**Background**

Farms and building sites join 2 inch hoses to pumps, valves and tank outlets many times a day, often with wet or gloved hands. A maker of pipe fittings needs the female half of a cam-and-groove (camlock) coupling. It screws into the port once and stays there. A hose with a standard grooved adapter is pushed in and locked by hand with cam arms.

**Goals**

- Lock and release without tools, with no more than 150 N on each arm.
- Stay locked unaided under line pressure.
- Seal at 5.2 bar (75 psi) and 20 °C, also with a hanging hose that puts 10 N·m on the joint.
- Leave a passage at least 40 mm across.
- Weigh under 300 g.
- Cost no more than €6 to make, at 50,000 a year.

**Constraints**

- Port: 2 inch BSP female thread, to take a male taper thread to ISO 7-1 (R2). Ports are 72 to 90 mm across outside.
- Adapter: 63.0 mm across. Its round groove has a radius of 11.1 mm, is 53.4 mm across at the root and is centred 21.5 mm from the nose. Its shoulder is 46.7 mm from the nose.
- Socket bore to the cam-and-groove standard (A-A-59326, EN 14420-7): 63.5 to 63.8 mm.
- Gasket: the standard spare size, 66.7 mm outside, 50.8 mm inside and 6.35 mm thick.
- Accessories: a safety clip of 2 to 2.5 mm wire for vibrating pumps, and pull rings of wire up to 4 mm.
- With the arms closed, no more than 115 mm wide and 100 mm long, to fit inside pump frames.
- Carries water, liquid fertiliser and mild chemicals; no fuel, oil or compressed gas. Lives outdoors and gets knocked and dropped.

## Design

**What the joint has to hold**

On the adapter's 63.0 mm circle, 5.2 bar pushes the halves apart with 0.52 × 3117 = 1620 N. The gasket must still be squeezed at that pressure, and I estimate its push at about 1130 N. Two opposite cams share the sum. They bear on the sloping flank of the groove, about 42° from the axis, so each pin carries (1620 + 1130) / 2 / cos 42° = 1850 N.

The other loads are 150 N of hand force on an arm and 10 N·m from the hose.

**Which way the arms lie**

Closed arms can point toward the hose or toward the port. The adapter's groove puts the pins 57 mm above the thread's end, and an arm reaches about 62 mm from its pin. Pointing toward the hose, it would make the coupling 119 mm long against a limit of 100. Cut to fit, it would have 43 mm of reach, and the closing force would rise by more than a quarter.

I therefore fold the arms down beside the body. The length is then 87 mm, and the width is 100 mm over the ears that carry the pins. The price is that the tips reach 5 mm past the thread's end and lie beside the port.

**A lock that the gasket holds shut**

Each arm turns an eccentric lobe through a window in the socket wall and into the groove. The lobe has a radius of 8.7 mm, and its centre is 2 mm from the pin. Closed, it stands about 4.6 mm into the socket and presses on the flank nearer the adapter's nose, so it drives the adapter onto the gasket.

A lobe that stopped at its highest point could shake either way. This one can go on 22° past centre. The squeeze is about 1.2 mm at centre and 1.0 mm shut, so the gasket has to be squeezed again before the arm can open. With the load at 42° and the lobe's centre at 60° from the axis, the closing lever is 2 × sin 18° = 0.6 mm. At 1850 N that holds each arm shut with about 1.1 N·m at the full 22°, and with less in a wide port.

With no port in its way, the arm stops on a thick band round the gasket. The ports in the brief stop its tip sooner: one of 72 mm leaves 18° past centre, and one of 90 mm only 7°.

Open, the low side of the lobe must leave the socket free. The pin axis is 5.9 mm outside the socket wall and the hub's radius is 5.6 mm, so it clears by 0.3 mm. The arm swings 129° to the collar.

**A body in one shot**

The cost aim decides the body. A metal one needs its thread, socket and pin holes machined. Injection moulding forms them all at once, with only the socket to finish, and 50,000 a year pays for the tool. Weight points the same way: the body is about 98 cm³, and aluminium with these walls would add about 130 g and break the 300 g limit. I choose nylon 6 with 30% glass, for its strength and stiffness at the ears.

Two mould halves part through the axis and form the thread, the ears' outer faces and the pin holes. Side cores form the windows and the gaps for the arms. Axial cores form the socket and flow bore.

Thick nylon cools slowly and can hide voids, so I keep the barrel's walls to about 6.8 mm:

- The band is 76.2 mm across over a socket moulded at 62.5 mm, so it is moulded about 6.8 mm thick. It is the barrel's thickest wall, and first mouldings must be checked for voids there and in the ears' thicker pads.
- The collar, 81.5 mm across, would be about 9.1 mm thick if solid. Eight slots, 1.2 mm wide and 5.5 mm deep, core it from below. They lie just outside the band, so their cores can pass it.
- A shallow pocket cores the collar over each pair of ears.
- The ears are 8 mm thick where they bear the pin and guide the arm. Above and below that pad they are cored back to 5.2 mm.

The socket needs draft to leave its core. Left as moulded, a socket of 63.5 mm by the gasket would open at 0.5° a side to 64.24 mm at the mouth, 0.44 mm over the standard's limit. I therefore mould it 1 mm tighter, from 62.5 to 63.24 mm, and bore it parallel to 63.65 mm. That leaves 0.2 mm a side to cut at the mouth.

**Keeping the gasket in**

The gasket lies on a flat seat, in a recess 67.4 mm across and 6.5 mm high. The socket's edge overhangs its rim by 1.5 mm, so it stays in place when the adapter is pulled out.

Stripping that recess off a solid core would stretch the edge by 4.9 / 62.5 = 8%, too much for glass-filled nylon. A collapsing core could form it, but I have it turned after moulding, together with the seat. The band is still about 4.2 mm thick outside the recess.

The gasket is EPDM, 60 Shore A, compression moulded. It suits water, fertiliser and weather; nitrile's resistance to oil isn't needed here.

**Steel only where it earns its cost**

The arm has a blade 1.8 mm thick and 11.4 mm wide, stiffened by a 2.2 mm web. With 150 N at the tip, the section 45 mm away sees about 6.7 N·m and 130 MPa. Moist glass-filled nylon breaks at about 110 MPa, so a nylon arm of this section would fail. I use stainless steel 316, which also stands fertiliser.

Investment casting gives the lobe, web and ring eye in one piece. Milling 100,000 such arms a year from bar would waste most of the metal. Only the pin hole is drilled and reamed, to 6.5 mm.

The pins are 6.35 mm drawn 316 wire, 27.5 mm long. Bending governs: 925 N × 7.15 mm on a section modulus of 25.1 mm³ is about 260 MPa, which hard-drawn wire stands. A straight knurl, 6.7 mm across, bites 0.2 mm a side into one ear. This needs no head, rivet or circlip. The ear at the plain end holds about 7.1 mm of the full shank, and bears 925 / (6.3 × 7.1) = 21 MPa.

**Clip and pull ring**

A 3.2 mm hole near the tip of each ear takes the safety clip, which blocks a square shoulder on the arm. Wire of 2 to 2.5 mm stops the arm 4 to 7° before centre, so it can't spring open. A 5.2 mm eye near the arm's tip takes the pull ring.

**Putting it together**

1. Bore the socket, turn the seat and recess, and gauge the bore and thread.
2. Fold the gasket, push it down the socket and let it spring into its recess.
3. Grease the lobe and pin hole of one arm, but not the ears, where the knurl must grip. Hold the arm between its ears and press its pin in, plain end first, with the ears backed up.
4. Turn the body half round and fit the second arm and pin.

**Check against the brief**

- **Hand force, 150 N: missed on dry metal.** I estimate 97 N at a friction of 0.27 but 156 N at 0.45, and about 200 N with unfavourable tolerances as well. Oil brings it to about 50 N, but mineral oil swells EPDM. The lobes and pins therefore get a PTFE grease that EPDM stands, and wet cycling must show how long it lasts.
- **Stays locked: to be tested.** The arms go 18° past centre in a 72 mm port, but only 7° in a 90 mm one, where the lobe bears on the very edge of the groove.
- **Seal at 5.2 bar: to be tested.** The estimated squeeze is 1.0 mm shut, and 0.75 to 1.26 mm over the tolerances.
- **Hanging hose, 10 N·m: missed at the worst case.** On one side an estimated 0.54 mm of squeeze is left when new at 5.2 bar. With an aged body and low tolerances together, nothing is left. The seat must be turned higher; how far has to be worked out, with the hand force and ear load that it adds.
- **Passage, 40 mm: met**, 47 mm.
- **Mass, 300 g: met**, 238 g.
- **Cost, €6: not costed.** The one-shot body, cast arms and plain pressed pins serve it, but quotes for them, and for the boring and turning, are needed before release.
- **Thread R2: met**, 59.614 mm at the gauge plane.
- **Ports 72 to 90 mm across: met for fit**; the lock is weakest in the widest, as above. A wider port or a flat wall needs a nipple and a pipe socket between, because the arms pass the thread's end.
- **Adapter: met.** It has 0.65 mm of play at the nose, and its shoulder stays about 1 mm clear of the mouth.
- **Socket bore, 63.5 to 63.8 mm: met as bored**, 63.65 mm from gasket to mouth. Nylon swells in water, and 0.15 mm more, or 0.24%, takes it to the limit, so it must also be gauged after soaking. If it grows further, it must be bored nearer 63.5 mm or moulded in a nylon that swells less.
- **Standard gasket: met**, 66.7 × 6.35 mm in a recess of 67.4 × 6.5 mm.
- **Clip and pull ring: met, except in the widest port.** At 90 mm a 2.5 mm clip has no clearance and may not go in. Ring wire of 4 mm passes the 5.2 mm eye.
- **Size, 115 × 100 mm: missed by about 1 mm in the widest port.** It is 100 × 87 mm with the arms on the band, but a 90 mm port holds them 15° open, about 116 mm across. The handles must be bent out to pass it fully shut, within the (115 − 90) / 2 = 12.5 mm a side left, and slimmed near the tip, where they are 12.4 mm deep; that also frees the clip and gives the lock its 22°.
- **Fertiliser and mild chemicals: not shown for the body.** Acids attack nylon 6. The buyer must name the chemicals and their strengths, and the nylon must be checked against them.
- **Outdoor life and knocks: to be tested.** The collar's skirt outside the slots is only 1.45 mm thick and bears knocks less well than a solid rim. A nylon grade stabilised against sunlight has still to be specified.

The ears' feet are the other weak spot. I estimate 39 MPa there, about a third of the moist nylon's strength, where a quarter would be comfortable for steady load. Since a broken ear frees a hose under pressure, the feet need at least 39 / (110 / 4) = 1.4 times the section modulus, and more for the load that the hanging hose and the higher seat add. First mouldings need a burst test and a long hold under pressure.

The model below still lacks the stronger ears, bent and slimmed handles and higher seat, and can't be released without them and the tests, quotes and material checks above.

design.py (build123d, millimetres) builds the pieces and their assembly, and ends with product, the parts list, where each made piece names the folder of its shop programs. Its other words: bodies: what moves as one, the first standing still; joins: how the copies of a body hold; joints: a tree, each at 0 in the pose drawn; holds_by: the pair that keeps a setting, or hand, or load; stops: copies that meet at the end of a range; order: each copy with the way it comes from, and how far; show: about six seconds of the product at work; stands: false if it is held, hung or bolted down; mounted: what a wall, door or bench holds; yearly: how many are made in a year; spec: the ratings, loads, sizes and flows of such a product.

FILE: design.py
"""Cam-and-groove coupler, type B, 2 inch: a nylon socket on a male pipe thread, with two stainless cam arms."""
from math import asin, atan, cos, degrees, radians, sin, sqrt, tan

from build123d import *


LENGTH = 82
COLLAR_D, COLLAR_Z, COLLAR_ROUND = 81.5, 73, 2
WAIST_D = 72
BAND_D, BAND_DRAFT = 76.2, 1.2
BAND_Z0, BAND_Z1 = 27.2, 43
LAND_Z, LEDGE_IN, LEDGE_SLOPE = 41.3, 0.2, 15  # the band is widest at the land, and rounds off into its ledge
EDGE, LOWER_ROUND = 0.8, 0.6  # small rounds and fillets; the lower edges of collar and band
DRAFT, SHOULDER_DRAFT = 0.6, 3
FLOOR_SLOPE, NECK_FILLET = 2, 1.5  # under the band
RIB_FOOT, RIB_X0, RIB_X1 = 22.7, 24.5, 27.8  # flush with the band
RIB_ROUND, RIB_FILLET = 0.5, 0.8
SLOT_W, SLOT_Z, SLOT_ARC, SLOT_PITCH, SLOTS = 1.2, 78.5, 31.5, 33.5, 4  # slots core the collar from below
POCKET_W, POCKET_Z, POCKET_D = 26, 76, 74  # a pocket cores it over each pair of ears

# 2 inch cam-and-groove socket (A-A-59326, EN 14420-7) for the 63.0 adapter; moulded tighter with draft, then bored parallel
SOCKET_D, CORE_D, SOCKET_DRAFT = 63.65, 62.5, 0.5
MOUTH_D, MOUTH_LIP, MOUTH_DEPTH = 66, 1, 2  # a short lip, then the entry chamfer
SEAT_Z = 31  # flat gasket seat
RECESS_D, RECESS_H, RECESS_FILLET = 67.4, 6.5, 0.5  # gasket recess
FLOW_D, FLOW_DRAFT = 47, 1
FLARE_D, FLARE_Z = 50, 27  # the flow bore opens out to the gasket

# Taper pipe thread ISO 7-1 R2 (2 inch male BSP), 11 threads an inch, moulded
THREAD_D, GAUGE_Z, TAPER = 59.614, 15.9, 1 / 16
PITCH, THREAD_DEPTH, THREAD_ANGLE, TURNS = 25.4 / 11, 1.479, 55, 11
THREAD_L, NECK_D = 23.4, 56.8  # relief under the band

# Ears, with a cam window between each pair
PIVOT_X, PIVOT_Z, PIN_HOLE_D, PIN_MOUTH_D = 37.7, 57, 6.3, 6.7
EAR_Y, EAR_ROOT, EAR_SHOULDER, EAR_TIP = 14, 30, 40, 50
EAR_Z, EAR_H, EAR_TIP_H, EAR_ROUND = 57.9, 33.6, 13.5, 4
PAD_Z0, PAD_Z1 = 52.4, 62  # the ears are 8 thick along the holes, where they bear the pin and guide the arm
GAP_W = 17.6  # above and below this pad their inner faces are cored back
CLIP_X, CLIP_Z, CLIP_D = 45.6, 59, 3.2  # hole for a safety clip
CLIP_BORE_D, CLIP_BORE_DEPTH = 6.8, 2
WINDOW_W, WINDOW_Z0, WINDOW_Z1, WINDOW_ROUND = 12, 45, 70, 1.2

# Cam arm, closed, about its pivot: x outward, z toward the mouth
ARM_W, BLADE_T, WEB_T, BOSS_T, ARM_EDGE = 11.4, 1.8, 2.2, 3.6, 0.4
HUB_R, PIVOT_D = 5.6, 6.5
LOBE_R, LOBE_THROW, LOBE_ANGLE, LOBE_ROUND = 8.7, 2, 30, 4
# A safety clip of 2 to 2.5 wire meets the square shoulder 4 to 7 degrees before centre
SHOULDER, SHOULDER_ROUND = (9.5, -1), 1
KNEE, KNEE_ROUND = (10.8, -14), 16
THROAT_ANGLE, THROAT_ROUND = 20, 4
HANDLE_L, HANDLE_LEAN = 42, 6
TIP_L, TIP_ANGLE, TIP_ROUND, HEEL_ROUND = 13.6, 31, 1, 4
EYE, EYE_D, BOSS_R, BOSS_ANGLE = (-0.7, -50.3), 5.2, 4.8, 23  # eye for a pull ring
WEB_FILLET = 1.2
SWING = 129  # from the band to the collar
LIFT = 5  # the closed arms reach this far past the thread's end, so the port is a pipe socket or valve, not a flat wall

# Pivot pin of drawn wire, pressed in flush; its straight knurl runs in on a ramp and bites 0.2 a side into one ear
PIN_D, PIN_L, PIN_LEAD = 6.35, 27.5, 0.4
KNURL_D, KNURL_ROOT_D, KNURL_L, KNURL_LEAD, KNURL_TEETH = 6.7, 6, 7.5, 1, 20

# Standard 2 inch cam-and-groove gasket, 60 Shore A
GASKET_OD, GASKET_ID, GASKET_T = 66.7, 50.8, 6.35


def slope(angle):
    return tan(radians(angle))


def toward(angle):
    """A unit step in a sketch, turned clockwise from straight down."""
    return Vector(-sin(radians(angle)), -cos(radians(angle)))


def corner(sketch, point):
    return sketch.vertices().sort_by_distance(point)[0]


def on_front(x, d):
    """The point at x on the front of a circle about the axis."""
    return x, -sqrt(d**2 / 4 - x**2)


def thread_r(z):
    """Radius of the thread's crests at height z."""
    return (THREAD_D + (z - GAUGE_Z) * TAPER) / 2


def band_r(z):
    """Radius of the band at height z."""
    return BAND_D / 2 - (LAND_Z - z) * slope(BAND_DRAFT)


def socket_r(z):
    """Radius of the socket at height z, as moulded."""
    return CORE_D / 2 + (z - SEAT_Z - RECESS_H) * slope(SOCKET_DRAFT)


BAND_FOOT = band_r(BAND_Z0)
SLOT_ANGLES = [side + (n - (SLOTS - 1) / 2) * SLOT_PITCH for side in (90, 270) for n in range(SLOTS)]
HEEL = Vector(KNEE) + toward(HANDLE_LEAN) * HANDLE_L
TIP = HEEL + toward(90 - TIP_ANGLE) * TIP_L
LOBE = toward(90 - LOBE_ANGLE) * LOBE_THROW


def thread_groove():
    """The thread's groove, from below the spigot's end to its neck."""
    z, cone = -PITCH / 2, atan(TAPER / 2)
    root, rise = thread_r(z) - THREAD_DEPTH, THREAD_DEPTH + 0.2
    half = PITCH / 12 + rise * slope(THREAD_ANGLE / 2)
    with BuildPart() as groove:
        with BuildLine() as path:
            Helix(PITCH / cos(cone), TURNS * PITCH, root, center=(0, 0, z), cone_angle=degrees(cone))
        with BuildSketch(Plane.XZ):  # flat crests and roots
            Polygon((root, z + PITCH / 12), (root, z - PITCH / 12), (root + rise, z - half), (root + rise, z + half), align=None)
        sweep(path=path.line, is_frenet=True)
    return groove.part


def barrel():
    """Spigot, band, waist and collar, solid."""
    collar, waist, band, fall = COLLAR_D / 2, WAIST_D / 2, BAND_D / 2, slope(SHOULDER_DRAFT)
    neck = (NECK_D / 2, BAND_Z0 - (BAND_FOOT - NECK_D / 2) * slope(FLOOR_SLOPE))
    ledge = (band - LEDGE_IN, BAND_Z1 - (band - waist) * slope(LEDGE_SLOPE))
    with BuildPart() as turned:
        with BuildSketch(Plane.YZ) as outline:
            Polygon((0, 0), (thread_r(0) - EDGE, 0), (thread_r(EDGE), EDGE),
                    (thread_r(THREAD_L), THREAD_L), (NECK_D / 2, THREAD_L + THREAD_DEPTH), neck,
                    (BAND_FOOT, BAND_Z0), (band, LAND_Z), ledge, (waist, BAND_Z1),
                    (waist, COLLAR_Z - (collar - waist) * fall), (collar, COLLAR_Z), (collar, LENGTH), (0, LENGTH), align=None)
            fillet([corner(outline, p) for p in (ledge, (waist, BAND_Z1), (waist, COLLAR_Z))], EDGE)
            fillet([corner(outline, p) for p in ((BAND_FOOT, BAND_Z0), (collar, COLLAR_Z))], LOWER_ROUND)
            fillet(corner(outline, (collar, LENGTH)), COLLAR_ROUND)
            fillet(corner(outline, neck), NECK_FILLET)
        revolve(axis=Axis.Z)
    return turned.part


def passage(seat_z, bored=True):
    """The room inside the body: flow bore, socket and mouth."""
    end_r, mouth_z = FLOW_D / 2 + FLARE_Z * slope(FLOW_DRAFT), LENGTH - MOUTH_DEPTH
    seat_r, mouth_r = (SOCKET_D / 2, SOCKET_D / 2) if bored else (socket_r(seat_z), socket_r(mouth_z))
    with BuildPart() as room:
        with BuildSketch(Plane.YZ):
            Polygon((0, 0), (end_r + EDGE, 0), (end_r, EDGE), (FLOW_D / 2, FLARE_Z), (FLARE_D / 2, seat_z),
                    (seat_r, seat_z), (mouth_r, mouth_z),
                    (MOUTH_D / 2, LENGTH - MOUTH_LIP), (MOUTH_D / 2, LENGTH), (0, LENGTH), align=None)
        revolve(axis=Axis.Z)
    return room.part


def side_slot(width, z0, z1, start=EAR_TIP + 1):
    """A drafted slot between two heights, from outside the ears inward; its sizes hold at the pivot."""
    flare = 2 * (start - PIVOT_X) * slope(DRAFT)
    with BuildPart() as slot:
        with BuildSketch(Plane.YZ.offset(start)):
            with Locations((0, (z0 + z1) / 2)):
                RectangleRounded(width + flare, z1 - z0 + flare, WINDOW_ROUND + flare / 2)
        extrude(amount=EAR_ROOT - 1 - start, taper=DRAFT)
    return slot.part


def gap_slots(start=EAR_TIP + 1):
    """The room for an arm between its ears: the window, and a wider slot below and above the pads."""
    return [side_slot(WINDOW_W, WINDOW_Z0, WINDOW_Z1, start),
            side_slot(GAP_W, SEAT_Z + RECESS_H, PAD_Z0, start), side_slot(GAP_W, PAD_Z1, (POCKET_Z + SLOT_Z) / 2, start)]


def collar_pocket():
    """The pocket in the collar over one pair of ears; its floor follows the bore."""
    with BuildPart() as pocket:
        add(side_slot(POCKET_W, POCKET_Z, SLOT_Z))
        Cylinder(POCKET_D / 2, 2 * LENGTH, rotation=(0, 0, 180), mode=Mode.SUBTRACT)
    return pocket.part


def sector(r0, r1):
    """The plan of one of the collar's slots, or of its core, between two radii."""
    with BuildSketch() as plan:
        Circle(r1)
        Circle(r0, mode=Mode.SUBTRACT)
        Polygon((0, 0), *[(2 * r1, side * 2 * r1 * slope(SLOT_ARC / 2)) for side in (-1, 1)], align=None, mode=Mode.INTERSECT)
    return plan.sketch


def collar_slot():
    """One drafted slot in the collar's underside, just outside the band."""
    with BuildPart() as slot:
        with BuildSketch(Plane.XY.offset(COLLAR_Z - 1)):
            add(sector(BAND_D / 2, BAND_D / 2 + SLOT_W))
        extrude(amount=SLOT_Z - COLLAR_Z + 1, taper=DRAFT)
    return slot.part


def make_body(seat_z=SEAT_Z, recess=True):
    with BuildPart() as body:
        # one ear
        with BuildSketch(Plane.XZ) as ear:
            with Locations((0, EAR_Z)):
                Polygon((EAR_ROOT, -EAR_H / 2), (EAR_SHOULDER, -EAR_H / 2), (EAR_TIP, -EAR_TIP_H / 2),
                        (EAR_TIP, EAR_TIP_H / 2), (EAR_SHOULDER, EAR_H / 2), (EAR_ROOT, EAR_H / 2), align=None)
            fillet(ear.vertices().filter_by_position(Axis.X, EAR_SHOULDER, EAR_TIP), EAR_ROUND)
        extrude(amount=EAR_Y, taper=DRAFT)
        fillet(body.edges().group_by(Axis.Y)[0].filter_by_position(Axis.X, EAR_ROOT + 1, EAR_TIP), EDGE)
        # the gap for the arm, and the clip hole
        window, *reliefs = gap_slots()
        add([window, *reliefs], mode=Mode.SUBTRACT)
        with Locations(Plane.XZ.offset(EAR_Y) * Pos(CLIP_X, CLIP_Z)):
            CounterBoreHole(CLIP_D / 2, CLIP_BORE_D / 2, CLIP_BORE_DEPTH)
        # one rib, blended into the waist; its outer flank follows the draw of the mould
        crest = [on_front(x, BAND_D) for x in (RIB_X0, RIB_X1)]
        foot = [on_front(x, WAIST_D - 0.1) for x in (RIB_FOOT - 2, RIB_FOOT, RIB_X1 + 0.2, RIB_X1 + 2)]
        with BuildSketch(Plane.XY.offset(LAND_Z)) as rib:
            with BuildLine():
                Polyline(crest[0], foot[1], foot[0], on_front(RIB_FOOT, SOCKET_D), foot[3], foot[2], crest[1])
                RadiusArc(crest[1], crest[0], BAND_D / 2)
            make_face()
            fillet([corner(rib, p) for p in crest], RIB_ROUND)
            fillet([corner(rib, p) for p in foot[1:3]], RIB_FILLET)
        extrude(amount=COLLAR_Z + 1 - LAND_Z)
        # four of each, on the barrel
        mirror(about=Plane.XZ)
        mirror(about=Plane.YZ)
        add(barrel())
        # thread, bores, the collar's coring, cam windows, pin holes and the gasket's recess
        slot, pocket = collar_slot(), collar_pocket()
        add([thread_groove(), passage(seat_z, bored=recess)], mode=Mode.SUBTRACT)
        with Locations([Rot(0, 0, angle) for angle in SLOT_ANGLES]):
            add(slot, mode=Mode.SUBTRACT)
        with PolarLocations(0, 2):
            add([window, pocket], mode=Mode.SUBTRACT)
            with Locations(*[Plane((PIVOT_X, y, PIVOT_Z), z_dir=(0, y, 0)) for y in (EAR_Y, -EAR_Y)]):
                CounterSinkHole(PIN_HOLE_D / 2, PIN_MOUTH_D / 2, EAR_Y, counter_sink_angle=60)
        if recess:
            with BuildSketch(Plane.YZ) as groove:
                with Locations((0, SEAT_Z)):
                    Rectangle(RECESS_D / 2, RECESS_H, align=Align.MIN)
                fillet(corner(groove, (RECESS_D / 2, SEAT_Z)), RECESS_FILLET)
            revolve(axis=Axis.Z, mode=Mode.SUBTRACT)
    return body.part


def arm_hollow():
    """The hollow on one side of the arm's web, which leaves the handle as a thin blade."""
    bend = 90 - TIP_ANGLE - HANDLE_LEAN
    heel = HEEL + toward(90 + HANDLE_LEAN + bend / 2) * (BLADE_T / cos(radians(bend / 2)))
    throat = heel - toward(HANDLE_LEAN) * (HANDLE_L - 3)
    tip, neck = heel + toward(90 - TIP_ANGLE) * (TIP_L + 5), throat + toward(90 + THROAT_ANGLE) * 12
    with BuildPart() as hollow:
        with BuildSketch(Plane.XZ.offset(WEB_T / 2)) as outline:
            Polygon(tip, heel, throat, neck, (tip.X, neck.Y), align=None)
            fillet(corner(outline, heel), HEEL_ROUND - BLADE_T)
            fillet(corner(outline, throat), THROAT_ROUND)
        extrude(amount=ARM_W)
        fillet(hollow.edges().group_by(Axis.Y)[-1], WEB_FILLET)
    return hollow.part


def make_arm(pivot_d=PIVOT_D):
    # the web's edge lies on the band
    armpit, stop = [(band_r(PIVOT_Z + z) - PIVOT_X, z) for z in (LOBE.Y - LOBE_R, BAND_Z0 - PIVOT_Z)]
    brow, notch = (TIP.X, EYE[1] + BOSS_R / 2), (HUB_R, SHOULDER[1])
    with BuildPart() as arm:
        # eccentric lobe, flat on top to clear the socket when open; hub, shoulder and handle
        with BuildSketch(Plane.XZ) as side:
            with BuildLine():
                lobe = CenterArc(LOBE, LOBE_R, 270, -90 - degrees(asin((HUB_R - LOBE.Y) / LOBE_R)))
                hub = RadiusArc((0, HUB_R), (HUB_R, 0), HUB_R)
                Line(lobe @ 1, hub @ 0)
                Polyline(lobe @ 0, armpit, stop, brow, TIP, HEEL, KNEE, SHOULDER, notch, hub @ 1)
            make_face()
            for point, r in ((lobe @ 1, LOBE_ROUND), (notch, EDGE), (SHOULDER, SHOULDER_ROUND), (KNEE, KNEE_ROUND),
                             (HEEL, HEEL_ROUND), (TIP, TIP_ROUND), (brow, BOSS_R), (stop, BOSS_R), (armpit, 2)):
                fillet(corner(side, point), r)
        extrude(amount=ARM_W / 2, both=True)
        fillet(arm.edges().filter_by(Axis.Y, reverse=True), ARM_EDGE)
        hollow = arm_hollow()
        add([hollow, hollow.mirror(Plane.XZ)], mode=Mode.SUBTRACT)
        # boss round the eye
        with BuildSketch(Plane.XZ):
            with Locations(Vector(EYE) + toward(90 - BOSS_ANGLE) * BOSS_R):
                SlotCenterToCenter(2 * BOSS_R, 2 * BOSS_R, rotation=BOSS_ANGLE)
            add(side.sketch_local, mode=Mode.INTERSECT)
        extrude(amount=BOSS_T / 2, both=True)
        with Locations(Plane.XZ):
            Hole(pivot_d / 2)
            with Locations(EYE):
                Hole(EYE_D / 2)
    return arm.part


def make_pin():
    with BuildPart() as pin:
        with BuildSketch():
            Circle(PIN_D / 2)
        extrude(amount=PIN_L - KNURL_L)
        chamfer(pin.edges().sort_by(Axis.Z)[0], PIN_LEAD)
        with BuildSketch(Plane.XY.offset(PIN_L)):
            Polygon(*[toward(n * 180 / KNURL_TEETH) * (KNURL_D, KNURL_ROOT_D)[n % 2] / 2 for n in range(2 * KNURL_TEETH)], align=None)
        extrude(amount=KNURL_L, dir=(0, 0, -1))
        with BuildSketch(Plane.XZ):
            with Locations((0, PIN_L - KNURL_L)):
                Polygon((PIN_HOLE_D / 2, 0), (PIN_D, 0), (KNURL_D / 2, KNURL_LEAD), align=None)
        revolve(axis=Axis.Z, mode=Mode.SUBTRACT)
    return pin.part


def make_gasket():
    with BuildPart() as gasket:
        with BuildSketch():
            Circle(GASKET_OD / 2)
            Circle(GASKET_ID / 2, mode=Mode.SUBTRACT)
        extrude(amount=GASKET_T)
    return gasket.part


if __name__ == "__main__":
    body, gasket, arm, pin = make_body(), make_gasket(), make_arm(), make_pin()
    pivots = [Rot(0, 0, side) * Pos(PIVOT_X, 0, LIFT + PIVOT_Z) for side in (0, 180)]
    assembly = Compound(children=[
        Pos(0, 0, LIFT) * body,  # Body-1
        Pos(0, 0, LIFT + SEAT_Z) * gasket,  # Gasket-1
        *[place * arm for place in pivots],  # Cam arm
        *[place * Pos(0, PIN_L - EAR_Y, 0) * Rot(90, 0, 0) * pin for place in pivots],  # Pivot pin
    ])

BAR = 5.2  # working pressure
CAM_FORCE, CAM_ANGLE = 1850, 42  # on each pin, from gasket and pressure together; outward from the axis
HAND = 150
SIDES = [("right", 1, 1), ("left", 2, -1)]  # name, copy, way along x
product = {
    "name": "Cam-and-groove coupler, type B, 2 inch",
    "yearly": 50000,
    "pieces": {
        "Body": {"folder": "body", "material": "PA6-GF30", "finish": "#e0ad22 plastic",
                 # the thread tapers 1 in 16 and has this diameter at its gauge plane
                 "threads": [{"male": True, "d": THREAD_D, "pitch": PITCH, "from": [0, 0, 0], "to": [0, 0, THREAD_L]}]},
        "Gasket": {"folder": "gasket", "material": "rubber EPDM", "finish": "black rubber"},
        "Cam arm": {"folder": "cam_arm", "material": "stainless steel 316", "finish": "stainless steel"},
        "Pivot pin": {"folder": "pivot_pin", "material": "stainless steel 316", "finish": "stainless steel"},
    },
    "bodies": {"body": ["Body-1", "Gasket-1", "Pivot pin-1", "Pivot pin-2"], "right arm": ["Cam arm-1"], "left arm": ["Cam arm-2"]},
    # the knurl holds each pin, and cuts its own teeth in the ear; the plain end only locates
    "joins": [["Pivot pin-1", "Body-1", "press"], ["Pivot pin-2", "Body-1", "press"]],
    # the arms swing freely in an empty socket; on an adapter the squeezed gasket holds them shut past centre
    "joints": [{"name": side, "type": "hinge", "on": "body", "moves": f"{side} arm", "at": [way * PIVOT_X, 0, LIFT + PIVOT_Z],
                "axis": [0, -way, 0], "range": [0, SWING], "holds_by": "hand"} for side, n, way in SIDES],
    # in a port 72 to 90 across the arms' tips meet the port first, 4 to 15 degrees sooner and 7 or more past centre
    "stops": [{"joint": side, "at": end, "between": [f"Cam arm-{n}", "Body-1"]} for side, n, way in SIDES for end in (0, SWING)],
    "order": [
        {"put": ["Body-1"]},
        {"put": ["Gasket-1"], "from": [0, 0, 1], "travel": 60},  # folded to pass the socket, it springs into its recess
        {"put": ["Cam arm-1"], "from": [1, 0, 0], "travel": 30},
        {"put": ["Pivot pin-1"], "from": [0, -1, 0], "travel": 35},
        {"put": ["Cam arm-2"], "from": [-1, 0, 0], "travel": 30},
        {"put": ["Pivot pin-2"], "from": [0, 1, 0], "travel": 35},
    ],
    "show": [
        {"move": {"right": SWING, "left": SWING}, "seconds": 2.5},
        {"move": {"right": 40, "left": 40}, "seconds": 2},
        {"move": {"right": 0, "left": 0}, "seconds": 1.5},
    ],
    "stands": False,
    "mounted": ["Body-1"],  # screwed into its port
    "spec": {
        "size": [2 * EAR_TIP, COLLAR_D, LENGTH + LIFT],
        "grams": 238,
        "mates": [["Body-1", "R2"]],
        "loads": [{"in": "Body-1", "bar": BAR},
                  *[{"joint": side, "newtons": HAND} for side, n, way in SIDES],
                  *[{"on": f"Pivot pin-{n}", "newtons": CAM_FORCE, "way": [way * sin(radians(CAM_ANGLE)), 0, cos(radians(CAM_ANGLE))]}
                    for side, n, way in SIDES]],
        # beyond the gasket the water runs inside the adapter, so the windows stay dry
        "flows": [{"of": "water", "bar": BAR, "in": [0, 0, LIFT + 2], "out": [0, 0, LIFT + SEAT_Z + GASKET_T / 2], "bore": 44}],
    },
}
